Wafer makers and dicing houses send 200 mm wafers, whole or diced, on tape in film frames. They need a reusable shipper box that holds 25 frames, keeps particles and static away from the wafers, and comes back empty for washing.

People in cleanroom gloves load and unload the frames one at a time. The closed box is taped along its seam, vacuum-bagged and packed in a foam-lined carton, which takes most of a drop. Nothing may touch a wafer or shed particles onto it.

The frames are given: 296 mm round, with four flats 276 mm apart and a 250 mm bore. Steel frames are 1.2 mm thick, plastic ones up to 2.6 mm. Two notches interrupt the top edge, 60.4 and 63.5 mm either side of the middle. A mounted wafer weighs up to 220 g. The frames must sit at the 6.35 mm pitch of the users' cassettes.

| Need | Target or limit |
|---|---|
| Volume | 20,000 boxes a year |
| Cost aim | €18 a box, tooling spread over three years |
| Closed size, to suit the carton | 320 × 255 × 340 mm at most |
| Empty mass | 1.5 kg at most |
| Frame hold | No rattle, 1 to 25 frames, any way up |
| Push to close a full box | 150 N at most |
| Force to work any fastening | 30 N at most, gloved finger |
| Dust path through the closed seam | 5 mm or longer all round |
| Stacking | Three full boxes high |
| Packed drop | 1 m, no wafer touched |
| Surface resistance | 10⁴ to 10⁹ ohms |
| Surroundings | −20 to 60 °C; isopropyl alcohol, deionised water, mild detergent |

# The design

**What the box has to carry**

Twenty-five mounted wafers weigh 25 × 0.22 = 5.5 kg, or 54 N. With about 1.2 kg of box, two full boxes put 2 × 6.7 × 9.8 = 131 N on the lowest lid. The frames must also be pressed down, because a loose frame rattles and sheds particles. That push tries to lift the lid for as long as the box is shut.

**1. Frames stand upright, partly out of the base**

Frames lying flat need 276 mm plus walls in both directions, which breaks the 255 mm depth limit. Upright, 25 frames take 24 × 6.35 = 152.4 mm between the first and last, and the closed box is 289 × 228 × 304 mm.

The rim is 178.5 mm high and the frame tops are at 289 mm, so 110 mm of each frame stands clear for a gloved hand. A base as tall as the frames would hide that grip. The lower walls slope inward at about 44° to follow the round frames.

**2. The lid lifts straight off**

A lid hinged along one side would swing its frame guides across the frames. A loose lid comes down in line with them. It stops on the base rim, which limits how far the frame springs are bent.

**3. Static-dissipative polypropylene throughout**

Polypropylene (PP) bears the washing liquids and can fold as a living hinge. The hinge saves separate latches and pins, which serves the cost aim. A carbon-filled grade drains charge through the frame supports and shell.

Most walls are 2.5 mm. About 0.33 m² of shell × 2.5 mm × 1 g/cm³ gives 0.83 kg, and ribs, rim and cushions add about 0.35 kg, so about 1.2 kg in all. Walls of 4 mm would bring the box to about 1.7 kg, over the limit.

**4. Slots that lead a tilted frame home**

Each side wall has 26 ribs. The slot floors are 1.1 to 2.5 mm wider than the frame over its flats. The ribs overlap the flats by 6 to 7 mm, well outside the wafer. Their tops narrow to 0.5 mm, so a frame finds its slot. The tightest place that a frame reaches is about 2.85 mm wide, which passes a 2.6 mm frame.

Thin ribs carry each slot down the slopes to 3 mm forks on the bottom cushion. Without them a tilted frame could land on the slope between slots.

With the lid off, a steel frame can lean about 2.9 mm at its top, close to half a pitch. Ribs inside the lid's side walls therefore meet the frames about 30 mm before the lid is home. Prongs on the top cushion centre them over the last 10 mm.

**5. Springs above, firmer springs below**

Foam strips would shed particles and take a set. Two moulded cushions hold the frames instead, and both snap out for washing or replacement.

Below, each frame rests in V seats on two arched leaves. Their stiffness is estimated at 15 N/mm a frame, so the weight and clamping of a steel frame sink it (2.2 + 3.6) / 15 = 0.4 mm. It has 2.5 mm before its flat reaches the floor.

Above, four tapered fingers press each frame, two on the top flat and two on the arcs beyond the notches. The free fingers overlap the frame by 3.2 mm. In a full box they bend about 1.8 mm, and the leaves, shell and latches take the rest. At an estimated 2 N/mm that gives 3.6 N a frame, or 90 N in all. Fingers twice as stiff, bent as far, would need 180 N, over the closing limit.

A 2.6 mm frame rides 0.7 mm higher in each 45° V. This adds about 1.5 mm of squeeze: 3.6 × 4.7 / 3.2 = 5.3 N a frame, or 132 N in a full box.

**6. Four latches shaped to resist creep**

Lifting a full box by its lid loads each latch with (132 + 54 + 6) / 4 = 48 N. The hinge is 41 mm wide and 0.35 mm thick, so it sees 48 / 14.4 = 3.3 MPa.

One springy hook a latch would have to be stiff for this load and soft for the finger. Each lug therefore has two stiff hooks for the lid's pull and a separate tongue between them. The tongue's 0.7 mm bead keeps the flap shut. A hook alone would see 24 N × 9.6 mm / 9.7 mm³ = 24 MPa at its root, too much for PP that creeps, so a 32 mm high stay ties each hook to the wall.

The finger pulls 52 mm from the hinge and the bead sits 14 mm from it. The opening force is estimated at 8 to 11 N. Two ribs on the flap's back carry the leverage past its window. The flaps sit in channels that leave about 11 mm behind each tail for a fingertip.

**7. A labyrinth at the seam**

The lid's skirt laps the rim by 8.5 mm with 0.8 mm play a side. The latches interrupt it, so 6 mm lips continue the overlap inside the channels and run out along their sides into the skirt. Lips that ended behind the flaps would leave 4 to 5 mm of rim uncovered at each side of each channel. The channels are 48 mm wide, which leaves about 1.3 mm of mould steel beside each 41 mm flap; 46 mm would leave only 0.3 mm, and narrower flaps would load their hinges more. A gasket would be one more part to wash and would add to the closing push.

**8. Feet that nest**

Four hollow feet, 8 mm high, stand in 7 mm deep recesses in the crown below. They leave 1 mm between boxes and stop sideways slip after about 3 mm.

**Making**

All four pieces are injection moulded. At 20,000 a year this pays for single-cavity steel moulds. Thermoforming couldn't form the fine ribs, and machining would cost too much.

- **Base:** walls and ribs are drafted along the mould's opening. The ribs are thinnest at the wall to limit sink marks. Two catches need lifters. The sprue stands between the feet and is cut off.
- **Lid:** the flaps are moulded standing out at 45°, so they spring clear when released. Their windows are formed by shut-offs. Two catches need lifters.
- **Cushions:** simple two-plate moulds, with about 1.15 mm of steel between neighbouring springs.
- **Bought parts:** none in the box; users supply the mounted frames.

**Assembly**

1. Trim the sprues, fold the hinges for the first time, inspect, wash and dry.
2. Snap the bottom cushion into the base.
3. Snap the top cushion into the lid.
4. Lower the frames into their slots.
5. Lower the lid with its flaps out and press it onto the rim.
6. Still pressing, snap the four flaps shut, then tape and bag the box.

**Check against the brief**

- **Volume:** met by the choice of process; one mould for each piece. Even at two minutes a shot, 20,000 shots take 670 hours a year.
- **Cost:** not costed. Four mouldings, integral latches and no metal parts serve the aim. Quotes are needed, with tooling spread over 60,000 boxes.
- **Frames and pitch:** met for 25 slots at 6.35 mm and steel frames. Frames of 2.6 mm have only 2.85 - 2.6 = 0.25 mm of play, which uneven shrinkage could take up, so they must be tried in the first mouldings.
- **Closed size:** met; 289 × 228 × 304 mm, within 320 × 255 × 340 mm.
- **Empty mass:** estimated at 1.2 kg; to be weighed.
- **Frame hold:** missed after long warm storage; otherwise to be tested. PP may lose half its push in such storage, which leaves almost nothing to keep an inverted frame in its lower seats; with adverse size errors as well, it could rattle. The top cushion is then replaced. To prevent this, its fingers must be made softer and overlap the frames more, so that size errors alter the push less and more of it fits within the closing limit. Their size has to be worked out and tested after warm storage, with prongs long enough to centre the frames first, and may cost some height in the lid. The model below still has the present fingers, and no moulds should be ordered until they are changed.
- **Closing push:** to be tested with the new fingers. For the present ones the estimates are 90 N with steel frames and 132 N with the thickest plastic ones, but adverse size errors could take the latter past 150 N.
- **Fastening force:** to be tested, also on the cushions' snaps; friction and size errors could raise the latches' to about 25 N.
- **Dust path:** met with the lid seated, not shown for a full box; the overlap is 8.5 mm at the skirt and 6 mm at the lips, which join the skirt at both sides of each latch channel. The frames' push can open the seat slightly, and 1 mm would leave 6 - 1 = 5 mm, with nothing to spare. The gap must be measured with 2.6 mm frames, and the lips lengthened if it is wider.
- **Stacking:** to be tested at 131 N and 60 °C, in the vacuum bag, whose squeeze on the shell has yet to be worked out.
- **Packed drop:** to be tested with the carton.
- **Particles:** not shown; frames rub on ribs and seats, so particles must be counted after loading and shipping trials.
- **Surface resistance:** to be tested on mouldings.
- **Surroundings:** PP suits the liquids; impact at −20 °C and latch creep at 60 °C are to be tested.

Two more points stay open. The filled grade may fill the thin hinges poorly or shorten their life, so the first mouldings need a trial. The skirt guides only the last 8.5 mm, so the user must line the lid up by hand as its ribs meet the frames. Half a pitch less a steel frame's lean there, half its thickness and half a rib's tip leaves 3.2 - 2.0 - 0.6 - 0.3 = 0.3 mm, too little for that. The lid needs closer guides that engage before its ribs; the model has none yet.

design.py (build123d, millimetres) builds the pieces and their assembly, and ends with product, the parts list, where each made piece names the folder of its shop programs.

FILE: design.py
"""Shipper box for 25 film frames with 200 mm wafers: four mouldings in static-dissipative PP."""
from math import atan2, cos, degrees, radians, sin, sqrt, tan

from build123d import *


WALL = 2.5
INNER_R = 1  # small blends
LOW_DRAFT, DRAFT, GABLE_DRAFT = 0.5, 1, 1.5

# Payload: film frame 200 and wafer 200
FRAME_D, FRAME_FLATS, FRAME_BORE, FRAME_T = 296, 276, 250, 1.2
FRAME_NOTCHES, NOTCH_ROOT = (-60.4, 63.5), 129
TAPE_D, TAPE_T, WAFER_D, WAFER_T = 270, 0.1, 200, 0.725
SLOTS, PITCH = 25, 6.35
LOADED = (0, 6, 12, 18, 24)  # slots that hold a frame

# Base; sizes in X and Y are from the middle
RIM_Z, TUB_Z, KNEE_Z, FLOOR_Z = 178.5, 75.5, 66, 8
TUB_X = FRAME_FLATS / 2 + 1.25 + WALL  # frame slots 200: floors 1.1 to 2.5 over the flats
TUB_Y, TUB_R, TUB_EDGE_R = 111, 16, 2
KEEL_X, FLAT_X, FLAT_Y, KEEL_EDGE_R = 131.5, 71.5, 98, 2
FOOT_X, FOOT_Y = 50.5, 62
LATCH_X, CHANNEL_W = 79.5, 48
RIM_LEAD = 0.7
RIB_X, RIB_T, RIB_ROOT, RIB_NECK, RIB_TOP = 131, 1.8, 0.9, 175, 178  # slot ribs
RIB_LEAD, LAND = 5, 0.5  # lead-in and tip of ribs and teeth
GUIDE_X, GUIDE_LOW, GUIDE_TOP, GUIDE_T = 93, 47, 102, 0.7  # keel ribs
LUG_W, LUG_T, LUG_Z, LUG_Y, HOOK_T, HOOK_H = 22, 2, 166, 114, 3, 3.5
LUG_ROOT, TONGUE_W, TONGUE_T, TONGUE_NECK, BEAD, LEAD_IN = 101, 14, 2.4, 1.4, 0.7, 40
HOOK_X, STAY_H = (LUG_W - HOOK_T) / 2, 32

# Lid
TOP_Z, NECK_Z, SHOULDER_Z, LEDGE_Z, STEP_Z, SKIRT_Z = 304, 273, 225, 186, 181, 170
HOOD_X, SLOPE_X, HOOD_EDGE_R = 142, 107.5, 3.5
LEDGE_X, LEDGE_Y, LEDGE_R, LEDGE_EDGE_R = 142.5, 110, 13, 3
SKIRT_T, SKIRT_PLAY, SKIRT_LEAD = 1.8, 0.8, 1
PANEL_Y, PANEL_TOP, PANEL_LOW, PANEL_EDGE_R = 83, 292.5, 234.5, 1.5
FLUTE_W, FLUTE_DEPTH, FLUTE_START, FLUTE_L = 2, 0.15, 16, 63
RECESS_X, RECESS_Y, RECESS_DEPTH = 47.5, 59, 7
PLAQUE_W, PLAQUE_Y, PLAQUE_L, PLAQUE_R, PLAQUE_DEPTH = 80, 45, 44, 8, 0.6
DIMPLE_D, GATE_D, GATE_H, RING_D, RING_DEPTH = 9, 5, 0.6, 34, 0.1
LATCH_FLAT_Z, LATCH_PAD_H = 213, 1.2
PANEL_T, LID_RIB_T, LID_RIB_TIP, LID_RIB_H, LID_RIB_L = 2, 1.5, 0.8, 8, 48
LIP_T, LIP_H = 1.2, 6
HINGE_T, HINGE_L, HINGE_R = 0.35, 2.3, 0.6  # film, its land and the blend at each root
FLAP_W, FLAP_T, FLAP_DEEP, FLAP_BORDER = 41, 1.8, 3, 1.6
FLAP_END, FLAP_CREASE, FLAP_NECK, FLAP_BAR = 128, 152.5, 169, 174
FLAP_RIB_X, FLAP_RIB_T, FLAP_RIB_TIP, FLAP_RIB_H, FLAP_RIB_CREST = 13.5, 1.2, 0.9, 5, 12
FLAP_Y, WINDOW_PLAY = LEDGE_Y - HINGE_T, 0.5
FLAP_MOULDED, FLAP_OPEN, FLAP_SWING = 45, 70, 110  # as it stands when free; as a hand opens it; until it nearly touches the ledge
HINGE_Z = RIM_Z + HINGE_R + HINGE_L  # top of the land
LIP_W, LIP_Y, LIP_END = CHANNEL_W - 2 * SKIRT_PLAY, LUG_ROOT + SKIRT_PLAY, TUB_Y + SKIRT_PLAY + SKIRT_T / 2  # ends within the skirt
GAP_Y = LEDGE_Y - WALL - 0.5

# Cushions; heights are from the face that lies on the shell
CUSHION_Y, BAR_T, BAR_H, TAB_W, TAB_T, TAB_Y = 91.3, 2, 7.3, 12, 1.6, 94
CATCH, CATCH_T, CATCH_H, CATCH_PLAY, LOCATOR_X, END_PLAY = 2.5, 1.5, 14, 0.2, 41, 0.4
TOOTH_T, FORK_X, FORK_H, FORK_GAP = 1.6, 88.5, 8, 3
SEAT_L, SEAT_W, SEAT_H = 5, 4.6, 1.4
LEAF_ANGLE, LEAF_R, LEAF_T, LEAF_X, LEAF_RAIL = 29, 250, 2.3, (55, 90.5), 4
RAIL_X, RAIL_T, PRONG_H = 43, 2, 23
FINGER_W, FINGER_T, FINGER_TIP, PAD_X, ELBOW_X, PAD_ANGLE = 5.2, 3.5, 1.2, 5, 58, 32
PRELOAD = 3.2  # drawn free; in a full box the fingers take 1.8 of it, leaves and shell the rest, at 3.6 N a frame

FRAME_DROP = 2.5  # from the floor to the frames' lower flats
FRAME_Z = FLOOR_Z + WALL + FRAME_DROP + FRAME_FLATS / 2
CATCH_Y, CATCH_Z = TAB_Y - CATCH, TAB_T + CATCH_PLAY
KEEL_SLOPE = atan2(KNEE_Z - FLOOR_Z + 0.5, KEEL_X - FLAT_X)
FAR = 400  # through all
HALF_TURN = (Rot(0, 0, 0), Rot(0, 0, 180))
BASE_SEAT, LID_SEAT = Pos(0, 0, FLOOR_Z + WALL), Location((0, 0, TOP_Z - WALL), (0, 180, 0))
LATCHES = [turn * Pos(x, 0) for turn in HALF_TURN for x in (-LATCH_X, LATCH_X)]


def lean(height, angle=DRAFT):
    return height * tan(radians(angle))


def both_sides(half):
    """A symmetric outline from its right half."""
    return [*half, *((-x, *rest) for x, *rest in reversed(half))]


def rows(count):
    """Places at the slot pitch, on the right and on the left."""
    return [turn * Pos(0, (i - (count - 1) / 2) * PITCH) for turn in HALF_TURN for i in range(count)]


def blade(front, side):
    """A rib, tooth or lug from its front (X, Z) and side (Y, Z) outlines."""
    with BuildPart() as part:
        for plane, outline, mode in ((Plane.XZ, front, Mode.ADD), (Plane.YZ, side, Mode.INTERSECT)):
            with BuildSketch(plane):
                Polygon(*outline, align=None)
            extrude(amount=FAR, both=True, mode=mode)
    return part.part


def bar(side, width):
    """A side (Y, Z) outline, drawn out along X; a third number rounds that corner."""
    with BuildPart() as part:
        with BuildSketch(Plane.YZ) as outline:
            Polygon(*[c[:2] for c in side], align=None)
            for y, z, radius in (c for c in side if len(c) > 2):
                fillet(outline.vertices().sort_by_distance((y, z))[0], radius)
        extrude(amount=width / 2, both=True)
    return part.part


def tray(x, y, radius, z, height, draft=DRAFT):
    """A rounded block that narrows away from level z."""
    with BuildPart() as part:
        with BuildSketch(Plane((0, 0, z), x_dir=(1, 0, 0), z_dir=(0, 0, height))):
            RectangleRounded(2 * x, 2 * y, radius)
        extrude(amount=abs(height), taper=draft)
    return part.part


def gable(half, inset, y, z, draft, edge_r):
    """A rounded outline (x, z, radius) between two drafted end faces that pass through +-y at level z."""
    corners = both_sides(half)
    with BuildPart() as part:
        with BuildSketch(Plane.XZ) as outline:
            Polygon(*[c[:2] for c in corners], align=None)
            for cx, cz, radius in corners:
                if radius:
                    fillet(outline.vertices().sort_by_distance((cx, cz))[0], radius)
            if inset:
                offset(amount=-inset, kind=Kind.INTERSECTION)
        extrude(amount=FAR, both=True)
        for way in (1, -1):
            split(bisect_by=Plane((0, way * (y - inset), z), z_dir=(0, way, lean(1, draft))), keep=Keep.BOTTOM)
        ends = part.faces().sort_by(Axis.Y)
        mouth = part.faces().sort_by(Axis.Z)[0 if draft > 0 else -1].edges()
        fillet([e for e in ends[0].edges() + ends[-1].edges() if e not in mouth], max(edge_r - inset, INNER_R))
    return part.part


def slot_rib(front, foot, neck, tip):
    """A pointed rib on a side wall; it is thinnest at the wall, so that the outside doesn't sink"""
    draft = lean(abs(neck - foot), LOW_DRAFT)
    with BuildPart() as rib:
        with BuildSketch(Plane((0, 0, foot), x_dir=(1, 0, 0), z_dir=(0, 0, tip - foot))):
            crest, root = RIB_T / 2 + draft + 0.1, RIB_ROOT / 2 + draft - 0.15
            Polygon((RIB_X - 1, -crest), (TUB_X, -root), (TUB_X, root), (RIB_X - 1, crest), align=None)
        extrude(amount=abs(tip - foot), taper=LOW_DRAFT)
        add(blade(front, both_sides([(LAND / 2, tip), (RIB_T / 2 + 0.1, neck), (PITCH / 2, foot)])), mode=Mode.INTERSECT)
    return rib.part


def catch():
    """Inside an end wall: a ramped rib whose square end holds a cushion's tab, between two that locate the cushion"""
    root, stop = FLAT_Y - WALL + 1, CUSHION_Y + END_PLAY
    front = both_sides([(CATCH_T / 2, -1), (CATCH_T / 2 - lean(CATCH_H + 1, LOW_DRAFT), CATCH_H)])
    with BuildPart() as part:
        add(blade(front, [(CATCH_Y, CATCH_Z), (root, CATCH_Z), (root, CATCH_H), (CATCH_Y + lean(1), CATCH_Z + 1)]))
        with GridLocations(2 * LOCATOR_X, 0, 2, 1):
            add(blade(front, [(stop, -1), (root, -1), (root, CATCH_H), (stop + lean(BAR_H), BAR_H)]))
    return part.part


def base_form(inset):
    """The outside of the base or, inset by the wall, its room."""
    top = RIM_Z + inset
    with BuildPart() as form:
        add(tray(TUB_X - inset, TUB_Y - inset, TUB_R - inset, RIM_Z, TUB_Z + inset - RIM_Z, LOW_DRAFT))
        # latch channels
        half = CHANNEL_W / 2 + inset
        with Locations(*LATCHES):
            add(blade(both_sides([(half + lean(RIM_Z, LOW_DRAFT), 0), (half, RIM_Z)]),
                      [(FLAT_Y - 10, 0), (FAR, 0), (FAR, FAR), (FLAT_Y - 10, FAR)]), mode=Mode.SUBTRACT)
        upright = [e for e in form.edges(Select.NEW) if abs(e.center().Y) > FLAT_Y and e.length > TUB_Z]
        fillet(upright + list(form.faces().sort_by(Axis.Z)[0].edges()), max(TUB_EDGE_R - inset, INNER_R))
        # keel on two runners
        add(gable([(FOOT_X - lean(FLOOR_Z), FLOOR_Z, 1), (FOOT_X, 0, 4), (FLAT_X - lean(FLOOR_Z), 0, 4), (FLAT_X, FLOOR_Z - 0.5, 1),
                   (KEEL_X, KNEE_Z, 8), (KEEL_X + lean(top - KNEE_Z), top, 0)], inset, FLAT_Y, 0, -DRAFT, KEEL_EDGE_R))
        fillet([e for e in form.edges(Select.NEW) if e.center().Z < RIM_Z - 1], INNER_R + inset)
        # the runners are cut back to four feet
        add(bar(both_sides([(FOOT_Y + inset + 0.5, -1), (FOOT_Y + inset, FLOOR_Z + inset)]), FAR), mode=Mode.SUBTRACT)
    return form.part


def lug_relief():
    """Above a lug the wall leans inward, for the core's steel that forms the lug's top"""
    low, high = LUG_Z + LUG_T, RIM_Z + 1
    wall = FLAT_Y + lean(low) - 0.1
    return blade(both_sides([(LUG_W / 2 + 1, low), (LUG_W / 2 + 2, high)]),
                 [(wall, low), (LUG_Y + 3, low), (LUG_Y + 4, high), (wall - lean(high - low), high)])


def lug():
    """The catch of one flap: two stayed hooks carry the lid, and a springy tongue between them keeps the flap shut."""
    root, sill, nose = LUG_ROOT - 1, FLAP_Y + FLAP_T + 0.1, LUG_Z + LUG_T
    crest, low = sill + BEAD + 0.2, LUG_Z - BEAD
    with BuildPart() as part:
        # the tongue is slit free of the hooks, so that the lid's pull doesn't lift its bead, and tapers to bend evenly
        add(bar([(root, LUG_Z - 1.2), (root + 1.2, LUG_Z, 1), (sill, LUG_Z), (sill + BEAD, low), (crest, low),
                 (LUG_Y, low + lean(LUG_Y - crest, LEAD_IN), 1), (LUG_Y, nose), (sill, nose),
                 (FLAP_Y, LUG_Z + TONGUE_NECK, 2), (root, LUG_Z + TONGUE_T)], TONGUE_W))
        with GridLocations(2 * HOOK_X, 0, 2, 1):
            add(bar([(root, LUG_Z), (LEDGE_Y + 0.5, LUG_Z), (sill, LUG_Z + 0.1), (LUG_Y, nose),
                     (LUG_Y - 1, LUG_Z + HOOK_H, 1.5), (root, LUG_Z + HOOK_H + 1)], HOOK_T))
            # a stay ties each hook to the wall and backs the flap; it ends above the tail, for the fingertip
            add(blade(both_sides([(0.6, LUG_Z - STAY_H), (0.6 + lean(STAY_H, LOW_DRAFT), LUG_Z)]),
                      [(root, LUG_Z), (FLAP_Y - 0.1, LUG_Z), (FLAP_Y - 0.4, LUG_Z - STAY_H + 4), (root, LUG_Z - STAY_H)]))
    return part.part


def keel_rib():
    """Carries a slot rib on down the keel's slope, so that a tilted frame is led into its fork"""
    foot = KNEE_Z - (KEEL_X - GUIDE_X) * tan(KEEL_SLOPE) + WALL
    return blade([(GUIDE_X - 0.5, foot), (KEEL_X - WALL, KNEE_Z), (RIB_X + 1, TUB_Z + 2), (RIB_X + 1, GUIDE_TOP), (GUIDE_X, GUIDE_LOW)],
                 both_sides([(GUIDE_T / 2 + lean(GUIDE_TOP - foot, LOW_DRAFT), foot), (GUIDE_T / 2, GUIDE_TOP)]))


def make_base():
    with BuildPart() as base:
        add(base_form(0))
        add(base_form(WALL), mode=Mode.SUBTRACT)
        chamfer(base.faces().sort_by(Axis.Z)[-1].outer_wire().edges(), RIM_LEAD)
        foot, back = TUB_Z + 1.5, TUB_X - 2
        rib = slot_rib([(RIB_X, foot), (back, foot), (back, RIB_TOP), (RIB_X + RIB_LEAD, RIB_TOP), (RIB_X + 1, RIB_NECK)], foot, RIB_NECK, RIB_TOP)
        with Locations(*rows(SLOTS + 1)):
            add(rib + keel_rib())
        with Locations(*LATCHES):
            add(lug_relief(), mode=Mode.SUBTRACT)
            add(lug())
        with Locations(*[BASE_SEAT * turn for turn in HALF_TURN]):
            add(catch())
        with Locations((0, 0, FLOOR_Z)):
            Cylinder(GATE_D / 2, 2 * GATE_H)  # gate pip
    return base.part


def lid_form(inset):
    """The outside of the lid above its skirt or, inset by the wall, its room."""
    low = RIM_Z - inset
    with BuildPart() as form:
        add(gable([(HOOD_X, low, 0), (HOOD_X - lean(SHOULDER_Z - low), SHOULDER_Z, 6), (SLOPE_X, SHOULDER_Z, 3),
                   (FLAT_X + lean(TOP_Z - NECK_Z, GABLE_DRAFT), NECK_Z, 3), (FLAT_X, TOP_Z, 4)], inset, FLAT_Y, TOP_Z, GABLE_DRAFT, HOOD_EDGE_R))
        # recesses for the feet of the next box
        with GridLocations(2 * FLAT_X, 2 * FLAT_Y, 2, 2):
            add(tray(FLAT_X - RECESS_X + inset, FLAT_Y - RECESS_Y + inset, 2 + inset, TOP_Z + 1, -RECESS_DEPTH - 1 - inset, 2), mode=Mode.SUBTRACT)
        fillet(form.edges(Select.LAST), max(PANEL_EDGE_R - inset, 0.8))
        # raised panels over the frames' corners
        add(gable([(KEEL_X + 0.5, SHOULDER_Z - 17, 0), (KEEL_X, PANEL_LOW, 4), (FLAT_X, PANEL_TOP, 0)],
                  min(inset, PANEL_T), PANEL_Y, SHOULDER_Z, DRAFT, PANEL_EDGE_R))
        if not inset:
            fillet(form.edges(Select.NEW), INNER_R)
    return form.part


def flap_back():
    """The side of a flap (Y, Z) that faces the base; its bevelled tail flares out for the finger."""
    front = FLAP_Y + FLAP_DEEP
    return [(FLAP_Y, RIM_Z + HINGE_R), (FLAP_Y + 0.25, FLAP_CREASE), (front - FLAP_T, FLAP_END + 2), (front - 0.7, FLAP_END), (front, FLAP_END)]


def flap_rib():
    """Stands on a flap's back; it is highest at the window and runs out toward hinge and tail"""
    with BuildPart() as rib:
        for y, thick, top, length in ((FLAP_Y + FLAP_T - 0.5, FLAP_RIB_T, RIM_Z - 0.5, RIM_Z - FLAP_END - 3),
                                      (FLAP_Y - FLAP_RIB_H, FLAP_RIB_TIP, FLAP_NECK, FLAP_RIB_CREST)):
            with BuildSketch(Plane.XZ.offset(-y)), Locations((0, top)):
                Rectangle(thick, length, align=(Align.CENTER, Align.MAX))
        loft(ruled=True)
    return rib.part


def flap():
    """A latch flap, as it hangs when shut."""
    face, front = FLAP_Y + FLAP_T, FLAP_Y + FLAP_DEEP
    with BuildPart() as part:
        add(bar([*flap_back(), (front, RIM_Z - 0.5), (LEDGE_Y, RIM_Z, HINGE_R), (LEDGE_Y, RIM_Z + HINGE_R)], FLAP_W))
        # sunken field inside a border
        add(bar([(front, FLAP_BAR), (face, FLAP_NECK), (face, FLAP_CREASE), (front - 0.3, FLAP_END + FLAP_BORDER), (front, FLAP_END + 1)],
                FLAP_W - 2 * FLAP_BORDER), mode=Mode.SUBTRACT)
        # fine rib under the window
        add(bar([(face - 0.5, LUG_Z - 1), (face + 0.5, LUG_Z - 1), (face + 0.2, FLAP_CREASE - 8), (face - 0.5, FLAP_CREASE - 8)], 0.8))
        # a rib behind each side of the window carries the finger's leverage past it
        with GridLocations(2 * FLAP_RIB_X, 0, 2, 1):
            add(flap_rib())
        # window for the lug, with room for its tongue to lift
        with BuildSketch(Plane.XZ):
            with Locations((0, LUG_Z)):
                Rectangle(LUG_W + 2 * WINDOW_PLAY, LUG_T + BEAD + WINDOW_PLAY, align=(Align.CENTER, Align.MIN))
                with GridLocations(2 * HOOK_X, 0, 2, 1):
                    Rectangle(HOOK_T + 2 * WINDOW_PLAY, HOOK_H + 2 * WINDOW_PLAY, align=(Align.CENTER, Align.MIN))
        extrude(amount=FAR, both=True, mode=Mode.SUBTRACT)
    return part.part


def hinge_bend(swing):
    """The axis that a hinge's land curls about when its flap stands out, and the flap's place."""
    centre = Vector(0, LEDGE_Y - HINGE_T / 2 + HINGE_L / radians(swing), HINGE_Z)
    return Axis(centre, (1, 0, 0)), Location(centre, (swing, 0, 0)) * Pos(Vector(0, 0, HINGE_L) - centre)


def latch(swing):
    """A flap on its living hinge, shut or standing out."""
    root = HINGE_Z + HINGE_R
    with BuildPart() as part:
        add(bar([(FLAP_Y, HINGE_Z), (LEDGE_Y, HINGE_Z), (LEDGE_Y - 0.1, root + 1), (FLAP_Y - 1.5, root + 0.1), (FLAP_Y, root, HINGE_R)], FLAP_W))
        with BuildSketch(Plane.XY.offset(HINGE_Z)), Locations((0, LEDGE_Y - HINGE_T / 2)):
            Rectangle(FLAP_W, HINGE_T)
        if swing:
            axis, place = hinge_bend(swing)
            revolve(axis=axis, revolution_arc=swing)
            add(place * flap())
        else:
            extrude(amount=-HINGE_L)
            add(flap())
    return part.part


def channel_lip():
    """Carries the skirt's overlap round a latch channel, behind the flap and out along both sides into the skirt"""
    deep = LIP_END - LIP_Y
    with BuildPart() as lip:
        with Locations((0, LIP_END)):
            add(tray(LIP_W / 2, deep, LIP_T + 0.8, RIM_Z, -LIP_H))
            add(tray(LIP_W / 2 - LIP_T + lean(LIP_H), deep - LIP_T + lean(LIP_H), 0.8 + lean(LIP_H), RIM_Z - LIP_H, LIP_H), mode=Mode.SUBTRACT)
        split(bisect_by=Plane((0, LIP_END, RIM_Z), z_dir=(0, 1, -lean(1))), keep=Keep.BOTTOM)
    return lip.part


def skirt_gap():
    """The gap in the skirt and the ledge's edge at one latch."""
    low, high = SKIRT_Z - 1, HINGE_Z + HINGE_R
    half = LIP_W / 2 - LIP_T - 0.2  # skirt and ledge reach just past the lip's sides, which hang from them
    return blade(both_sides([(half + lean(high - low), low), (half, high)]),
                 [(GAP_Y - lean(RIM_Z - low), low), (LUG_Y + 1, low), (LUG_Y, high), (GAP_Y + lean(high - RIM_Z), high)])


def lid_rim():
    """Ledge and skirt; the skirt laps the base's rim and stops at the latches."""
    out = SKIRT_PLAY + SKIRT_T
    with BuildPart() as rim:
        add(tray(TUB_X + out, TUB_Y + out, TUB_R + out, SKIRT_Z, STEP_Z - SKIRT_Z))
        fillet(rim.edges().group_by(Axis.Z)[-1], INNER_R)
        add(tray(TUB_X + SKIRT_PLAY, TUB_Y + SKIRT_PLAY, TUB_R + SKIRT_PLAY, SKIRT_Z, RIM_Z - SKIRT_Z, LOW_DRAFT), mode=Mode.SUBTRACT)
        chamfer(rim.faces().sort_by(Axis.Z)[0].inner_wires()[0].edges(), SKIRT_LEAD)
        add(tray(LEDGE_X, LEDGE_Y, LEDGE_R, RIM_Z, LEDGE_Z - RIM_Z))
        fillet(rim.edges().group_by(Axis.Z)[-1], LEDGE_EDGE_R)
        with Locations(*LATCHES):
            add(skirt_gap(), mode=Mode.SUBTRACT)
    return rim.part


def wall_rib():
    """A rib on the lid's side wall; it stands a leaning frame up before the cushion's prongs reach it"""
    start, roof, back = RIM_Z + 1, SHOULDER_Z - 2, HOOD_X - WALL
    neck = start + 2 * RIB_LEAD
    return slot_rib([(RIB_X + RIB_LEAD, start), (back + 1, start), (back + 0.5, roof - 3), (back - 2, roof), (RIB_X + 0.5, roof), (RIB_X + 1, neck)],
                    roof, neck, start)


def panel_rib():
    """Keeps two frames apart under a sloping panel"""
    slope = atan2(PANEL_TOP - PANEL_LOW, KEEL_X - FLAT_X)
    middle = Location(((FLAT_X + KEEL_X) / 2, 0, (PANEL_TOP + PANEL_LOW) / 2), (0, degrees(slope), 0)) * Pos(RIB_LEAD, 0)
    with BuildPart() as rib:
        with BuildSketch(Pos(0, 0, -PANEL_T) * middle):
            Rectangle(LID_RIB_L, LID_RIB_T)
        with BuildSketch(Pos(0, 0, -WALL / cos(slope) - LID_RIB_H) * middle):
            Rectangle(LID_RIB_L - 2 * RIB_LEAD, LID_RIB_TIP)
        loft(ruled=True)
    return rib.part


def make_lid(swing=0):
    with BuildPart() as lid:
        add(lid_form(0))
        # above each latch, a flat in the wall and a ramped pad on the ledge
        wall_y = FLAT_Y + lean(TOP_Z - LATCH_FLAT_Z, GABLE_DRAFT)
        with Locations(*LATCHES):
            add(bar([(wall_y, LATCH_FLAT_Z), (wall_y + lean(LATCH_FLAT_Z - STEP_Z, LOW_DRAFT), STEP_Z), (TUB_Y, STEP_Z)], CHANNEL_W - 1), mode=Mode.SUBTRACT)
            add(bar([(wall_y, LEDGE_Z - 1), (wall_y, LEDGE_Z + LATCH_PAD_H), (LEDGE_Y - LEDGE_EDGE_R, LEDGE_Z - 0.1)], CHANNEL_W - 1))
        add(lid_rim())
        add(lid_form(WALL), mode=Mode.SUBTRACT)
        # the foot of each panel is bevelled inside to clear the frames
        add(blade(both_sides([(KEEL_X + 1, SHOULDER_Z - WALL - 1), (KEEL_X - 4, SHOULDER_Z + WALL)]),
                  both_sides([(PANEL_Y - WALL - 1, SHOULDER_Z - WALL - 1), (PANEL_Y - WALL - 2, SHOULDER_Z + WALL)])), mode=Mode.SUBTRACT)
        # the ledge is cored out, leaving a seat that follows the base's rim round the channels
        with BuildSketch(Plane.XY.offset(RIM_Z)):
            RectangleRounded(2 * (HOOD_X - WALL - 0.5), 2 * (LEDGE_Y - WALL), LEDGE_R)
            with GridLocations(2 * LATCH_X, 2 * TUB_Y, 2, 2):
                RectangleRounded(CHANNEL_W + 3, 2 * (TUB_Y - LIP_Y + WALL), WALL, mode=Mode.SUBTRACT)
            with Locations(*LATCHES), Locations((0, LIP_Y + LIP_T)):
                RectangleRounded(LIP_W - 2 * LIP_T, LEDGE_Y - WALL - LIP_Y - LIP_T, 0.8, align=(Align.CENTER, Align.MIN))
        extrude(amount=LEDGE_Z - WALL - RIM_Z, taper=DRAFT, mode=Mode.SUBTRACT)
        with Locations(*LATCHES):
            add([latch(swing), channel_lip()])
        # plaque, which runs out toward the front, and gate dimple in a faint ring
        tilt = degrees(PLAQUE_DEPTH / (PLAQUE_L - PLAQUE_R))
        with Locations(Location((0, -PLAQUE_Y - PLAQUE_L / 2, TOP_Z - PLAQUE_DEPTH / 2), (-tilt, 0, 0))):
            add(tray(PLAQUE_W / 2, PLAQUE_L / 2, PLAQUE_R, 2, -2, 5), mode=Mode.SUBTRACT)
        with Locations((0, 0, TOP_Z)):
            Cylinder(RING_D / 2, 2 * RING_DEPTH, mode=Mode.SUBTRACT)
            Cylinder(DIMPLE_D / 2, 2 * GATE_H, mode=Mode.SUBTRACT)
            Cylinder(GATE_D / 2, GATE_H, align=(Align.CENTER, Align.CENTER, Align.MAX))
        # faint flutes on the panels, one over each rib
        panel = Plane((FLAT_X, 0, PANEL_TOP), x_dir=(0, 1, 0), z_dir=(KEEL_X - FLAT_X, 0, PANEL_LOW - PANEL_TOP))
        with BuildSketch(panel.offset(FLUTE_START)):
            Polygon((0, -FLUTE_DEPTH), (FLUTE_W, FLUTE_DEPTH), (-FLUTE_W, FLUTE_DEPTH), align=None)
        flute = extrude(amount=FLUTE_L, mode=Mode.PRIVATE)
        with Locations(*rows(SLOTS - 1)):
            add(flute, mode=Mode.SUBTRACT)
            add(panel_rib())
        with Locations(*rows(SLOTS + 1)):
            add(wall_rib())
        with Locations(*[LID_SEAT * turn for turn in HALF_TURN]):
            add(catch())
            # a track from recess to recess backs each rail of the cushion and stiffens the crown
            add(Pos(RAIL_X + (RAIL_T + CATCH_T) / 2 + 0.2, 0) * tray(CATCH_T / 2, RECESS_Y + 3, 0.3, -1, RECESS_DEPTH, LOW_DRAFT))
    return lid.part


def end_bar(front, inner_draft):
    """Ties a cushion's two sides; it bows inward until its tab snaps under the catch."""
    inner = CUSHION_Y - BAR_T
    with BuildPart() as part:
        add(blade(both_sides(front), [(inner, 0), (CUSHION_Y, 0), (CUSHION_Y - lean(BAR_H), BAR_H), (inner + lean(BAR_H, inner_draft), BAR_H)]))
        add(bar([(inner + 1, 0), (TAB_Y, 0), (TAB_Y, TAB_T), (inner + 1, TAB_T)], TAB_W))
    return part.part


def tooth(root, height):
    """One tooth of a comb; two of them steer a frame to its seats."""
    half = (PITCH - FORK_GAP) / 2
    return blade(both_sides([(TOOTH_T / 2, root), (TOOTH_T / 2 - lean(height - root, LOW_DRAFT), height)]),
                 both_sides([(half, root), (half - 0.2, height - RIB_LEAD), (LAND / 2, height)]))


def seat():
    """A right-angled V on a leaf or finger, which centres a steel or a plastic frame."""
    return blade(both_sides([(SEAT_L / 2, -0.6), (SEAT_L / 2 - SEAT_H, SEAT_H)]),
                 both_sides([(SEAT_W / 2, -0.6), (SEAT_W / 2, SEAT_H), (FRAME_T / 2 + SEAT_H, SEAT_H), (FRAME_T / 2, 0)]))


def on_arc(angle, centre):
    """The place on a frame's round edge at an angle from its flat, for a frame whose middle is at that height."""
    return Location((FRAME_D / 2 * sin(radians(angle)), 0, centre - FRAME_D / 2 * cos(radians(angle))), (0, -angle, 0))


def leaf_outlines():
    """The centre of a leaf's arch, and the outline (X, Z) of the floor and keel that its ends stand on."""
    centre = (on_arc(LEAF_ANGLE, FRAME_DROP + FRAME_FLATS / 2) * Pos(0, 0, -LEAF_R)).position
    corner = KEEL_X - (KNEE_Z - FLOOR_Z - WALL + WALL / cos(KEEL_SLOPE)) / tan(KEEL_SLOPE)
    inner, outer = LEAF_X
    return (centre.X, centre.Z), [(corner, 0), (outer, (outer - corner) * tan(KEEL_SLOPE)), (outer, KNEE_Z), (inner, KNEE_Z), (inner, 0)]


def cradle():
    """One side of the bottom cushion: an arched leaf for each frame bridges the keel's corner.
    In a shock it wraps round the frame's edge, so that it stiffens and can't be overbent."""
    centre, keel = leaf_outlines()
    middle, slit = FRAME_DROP + FRAME_FLATS / 2, (PITCH - FINGER_W) / 2
    edge = middle - sqrt((FRAME_D / 2) ** 2 - FORK_X ** 2)
    with BuildPart() as part:
        with BuildSketch(Plane.XZ):
            Polygon(*keel, align=None)
            with Locations(centre):
                Circle(LEAF_R, mode=Mode.INTERSECT)
                Circle(LEAF_R - LEAF_T, mode=Mode.SUBTRACT)
        extrude(amount=CUSHION_Y + 0.5, both=True)
        places = rows(SLOTS + 1)[:SLOTS + 1]
        inner, outer = LEAF_X[0] + LEAF_RAIL, LEAF_X[1] - LEAF_RAIL
        with Locations(*places):
            add(blade([(inner, 0), (outer - lean(edge), 0), (outer, edge), (inner - lean(edge), edge)],
                      both_sides([(slit, 0), (slit + lean(edge, LOW_DRAFT), edge)])), mode=Mode.SUBTRACT)
            add(Pos(FORK_X, 0) * tooth(edge - 3.5, edge + FORK_H))
        with Locations(*rows(SLOTS)[:SLOTS]), Locations(on_arc(LEAF_ANGLE, middle)):
            add(seat())
    return part.part


def make_bottom_cushion():
    foot = LEAF_X[0] + 1.5
    with BuildPart() as cushion, Locations(*HALF_TURN):
        add(cradle())
        add(end_bar([(foot, 0), (foot + BAR_H / tan(radians(LEAF_ANGLE + 2)), BAR_H)], DRAFT))
    return cushion.part


def pads():
    """Where the two fingers of a rail bear: on the frame's top flat, and on its arc beyond the notch."""
    middle = TOP_Z - WALL - FRAME_Z + PRELOAD
    return Pos(PAD_X, 0, middle - FRAME_FLATS / 2), on_arc(PAD_ANGLE, middle)


def finger_outlines():
    """The sides (X, Z) of a pair of tapered fingers that face the lid and the frame, from the inner tip to the outer."""
    inner, outer = ([(pad * Pos(x, 0, -0.2)).position for x in (-SEAT_L / 2 - 0.5, SEAT_L / 2 + 0.5)] for pad in pads())
    root, slant = BAR_H + FINGER_T, cos(radians(PAD_ANGLE))
    path = [*((p.X, p.Z, FINGER_TIP) for p in inner), (RAIL_X - RAIL_T, root, FINGER_T), (RAIL_X + RAIL_T, root, FINGER_T),
            (ELBOW_X, root + 0.8, FINGER_T / slant), *((p.X, p.Z, FINGER_TIP / slant) for p in outer)]
    return [(x, z - thick) for x, z, thick in path], [(x, z) for x, z, thick in path]


def make_top_cushion():
    back, face = finger_outlines()
    root, tip = BAR_H + FINGER_T, face[-1][1]
    with BuildPart() as fingers:
        add(blade([*back, *reversed(face)], both_sides([(FINGER_W / 2, BAR_H), (FINGER_W / 2 - lean(tip - BAR_H, LOW_DRAFT), tip)])))
        with Locations(*pads()):
            add(seat())
    with BuildPart() as cushion:
        # the rails stand near the crown's stiff edges; fingers on both sides keep them from twisting
        with Locations(*HALF_TURN):
            add(end_bar([(RAIL_X + RAIL_T / 2 + lean(BAR_H), 0), (RAIL_X + RAIL_T / 2, BAR_H)], -DRAFT))
            add(Pos(RAIL_X, 0) * blade(both_sides([(RAIL_T / 2 - lean(BAR_H), 0), (RAIL_T / 2, BAR_H), (RAIL_T / 2 - lean(FINGER_T), root)]),
                                       both_sides([(CUSHION_Y, 0), (CUSHION_Y - lean(root), root)])))
        with Locations(*rows(SLOTS)):
            add(fingers.part)
        with Locations(*rows(SLOTS + 1)), Locations((RAIL_X, 0)):
            add(tooth(root, PRONG_H))
    return cushion.part


def make_film_frame():
    with BuildPart() as frame:
        with BuildSketch():
            Circle(FRAME_D / 2)
            Rectangle(FRAME_FLATS, FRAME_FLATS, mode=Mode.INTERSECT)
            Circle(FRAME_BORE / 2, mode=Mode.SUBTRACT)
            with Locations(*[(x, NOTCH_ROOT) for x in FRAME_NOTCHES]):
                Polygon((0, 0), (7, 12), (-7, 12), align=None, mode=Mode.SUBTRACT)  # notches
        extrude(amount=FRAME_T / 2, both=True)
    return frame.part


def make_dicing_tape():
    with BuildPart() as tape, Locations((0, 0, -(FRAME_T + TAPE_T) / 2)):
        Cylinder(TAPE_D / 2, TAPE_T)
    return tape.part


def make_wafer():
    with BuildPart() as wafer:
        with BuildSketch(Plane.XY.offset(-FRAME_T / 2)):
            Circle(WAFER_D / 2)
            with Locations((0, WAFER_D / 2)):
                RegularPolygon(1, 4, mode=Mode.SUBTRACT)
        extrude(amount=WAFER_T)
    return wafer.part


if __name__ == "__main__":
    frame, tape, wafer = make_film_frame(), make_dicing_tape(), make_wafer()
    slots = [rows(SLOTS)[i] * Location((0, 0, FRAME_Z), (90, 0, 0)) for i in LOADED]
    assembly = Compound(children=[
        Location() * make_base(),  # Base-1
        Location() * make_lid(),  # Lid-1
        BASE_SEAT * make_bottom_cushion(),  # Bottom cushion-1
        LID_SEAT * make_top_cushion(),  # Top cushion-1
        *[slot * frame for slot in slots],  # Film frame
        *[slot * tape for slot in slots],  # Dicing tape
        *[slot * wafer for slot in slots],  # Wafer
    ])

    loads = [[f"{name}-{n + 1}" for name in ("Film frame", "Dicing tape", "Wafer")] for n in range(len(LOADED))]
    latches = {f"{face} {side}": (x, way) for face, way in (("front", -1), ("rear", 1)) for side, x in (("left", -LATCH_X), ("right", LATCH_X))}
    unlatched = {f"{name} flap": FLAP_OPEN for name in latches}
    hinge_z = HINGE_Z - HINGE_L / 2
    product = {
        "name": "Film frame shipper for 200 mm wafers",
        "yearly": 20000,
        "pieces": {
            "Base": {"folder": "base", "material": "PP ESD", "finish": "black plastic"},
            # its flaps are moulded standing out and folded down once it is on the box
            "Lid": {"folder": "lid", "material": "PP ESD", "finish": "black plastic"},
            "Bottom cushion": {"folder": "bottom_cushion", "material": "PP ESD", "finish": "black plastic"},
            # only its long fingers, which taper from 3.5 to 1.2, and its end bars flex; the rails are stiff
            "Top cushion": {"folder": "top_cushion", "material": "PP ESD", "finish": "black plastic", "flexible": True},
            "Film frame": {"bought": "film frame 200, 276 over flats x 1.2", "material": "stainless steel 420", "finish": "stainless steel", "grams": 160, "prop": True},
            "Dicing tape": {"bought": "dicing tape 270 x 0.1", "material": "PVC", "finish": "light blue plastic", "grams": 7, "prop": True},
            "Wafer": {"bought": "silicon wafer 200 x 0.725", "material": "silicon", "finish": "chrome", "grams": 53, "prop": True},
        },
        "bodies": {"base": ["Base-1", "Bottom cushion-1"], "lid": ["Lid-1", "Top cushion-1"], "first frame": loads[0]},
        # the glue is the dicing tape's own peelable adhesive
        "joins": [["Bottom cushion-1", "Base-1", "snap"], ["Top cushion-1", "Lid-1", "snap"],
                  *[[t, other, "glue"] for f, t, w in loads for other in (f, w)]],
        # the flaps fold on living hinges, which yield by design; a lug's tongue bends along its length and with its wall, not about one line
        "limbs": [
            *[{"name": f"{name} flap", "of": "Lid-1", "at": [x, way * LEDGE_Y, hinge_z], "axis": [way, 0, 0], "range": [0, FLAP_SWING],
               "box": [[x - FLAP_W / 2 - 0.3, way * FLAP_Y - FLAP_RIB_H - 0.5, FLAP_END - 1], [x + FLAP_W / 2 + 0.3, way * FLAP_Y + FLAP_RIB_H + 0.5, hinge_z]]}
              for name, (x, way) in latches.items()],
            *[{"name": f"{name} lug", "of": "Base-1", "at": [x, way * LUG_ROOT, LUG_Z + LUG_T / 2], "axis": [way, 0, 0], "range": [0, 5],
               "box": [[x - TONGUE_W / 2 - 0.5, way * (LUG_ROOT + 7) - 7, LUG_Z - 1], [x + TONGUE_W / 2 + 0.5, way * (LUG_ROOT + 7) + 7, FLAP_BAR]]}
              for name, (x, way) in latches.items()],
        ],
        # the window's edge springs the tongue up as it passes the bead
        "followers": [{"joint": f"{name} lug", "between": [f"{name} lug", f"{name} flap"], "toward": -1} for name in latches],
        # lid and frame are guided only at first, then come right off in the hand
        "joints": [
            {"name": "lid", "type": "slide", "on": "base", "moves": "lid", "at": [0, 0, RIM_Z], "axis": [0, 0, 1], "range": [0, 320], "comes_out": True, "holds_by": "hand", "after": unlatched},
            {"name": "frame", "type": "slide", "on": "base", "moves": "first frame", "at": list(slots[0].position), "axis": [0, 0, 1], "range": [0, 180],
             "comes_out": True, "holds_by": "hand", "after": {**unlatched, "lid": 320}},
        ],
        "stops": [{"joint": "lid", "at": 0, "between": ["Lid-1", "Base-1"]}, {"joint": "frame", "at": 0, "between": ["Film frame-1", "Bottom cushion-1"]}],
        "bends": [["Top cushion-1", f] for f, t, w in loads],
        "order": [
            {"put": ["Base-1"]},
            {"put": ["Bottom cushion-1"], "from": [0, 0, 1], "travel": 180},
            {"group": "lid", "steps": [{"put": ["Lid-1"]}, {"put": ["Top cushion-1"], "from": [0, 0, -1], "travel": 180}]},
            *[step for f, t, w in loads for step in (
                {"group": f"mounted {w}", "steps": [{"put": [f]}, {"put": [t], "from": [0, 1, 0], "travel": 20}, {"put": [w], "from": [0, -1, 0], "travel": 20}]},
                {"put": [f"@mounted {w}"], "from": [0, 0, 1], "travel": 290})],
            # the lid goes on with its flaps standing out, and is pressed home while they are snapped shut
            {"put": ["@lid"], "from": [0, 0, 1], "travel": 170},
        ],
        "show": [{"move": unlatched, "seconds": 0.8}, {"move": {"lid": 320}, "seconds": 1.2}, {"move": {"frame": 170}, "seconds": 1},
                 {"move": {"frame": 0}, "seconds": 1}, {"move": {"lid": 0}, "seconds": 1.2}, {"move": dict.fromkeys(unlatched, 0), "seconds": 0.8}],
        # two full boxes standing in the lid's recesses; 25 mounted wafers (55 N) and the top cushion's push (90 N)
        "carries": [{"on": ["Lid-1"], "newtons": 130}, {"on": ["Bottom cushion-1"], "newtons": 145}],
        "spec": {"wafer": 200, "size": [2 * (TUB_X + SKIRT_PLAY + SKIRT_T), 2 * LUG_Y, TOP_Z], "range_c": [-20, 60], "meets": ["isopropyl alcohol", "deionised water"],
                 "wetted": ["Base-1", "Lid-1", "Bottom cushion-1", "Top cushion-1"],
                 "mates": [["Base-1", "frame slots 200", list(slots[0].position), [0, 1, 0]], ["Film frame-1", "film frame 200"], ["Wafer-1", "wafer 200"]]},
    }
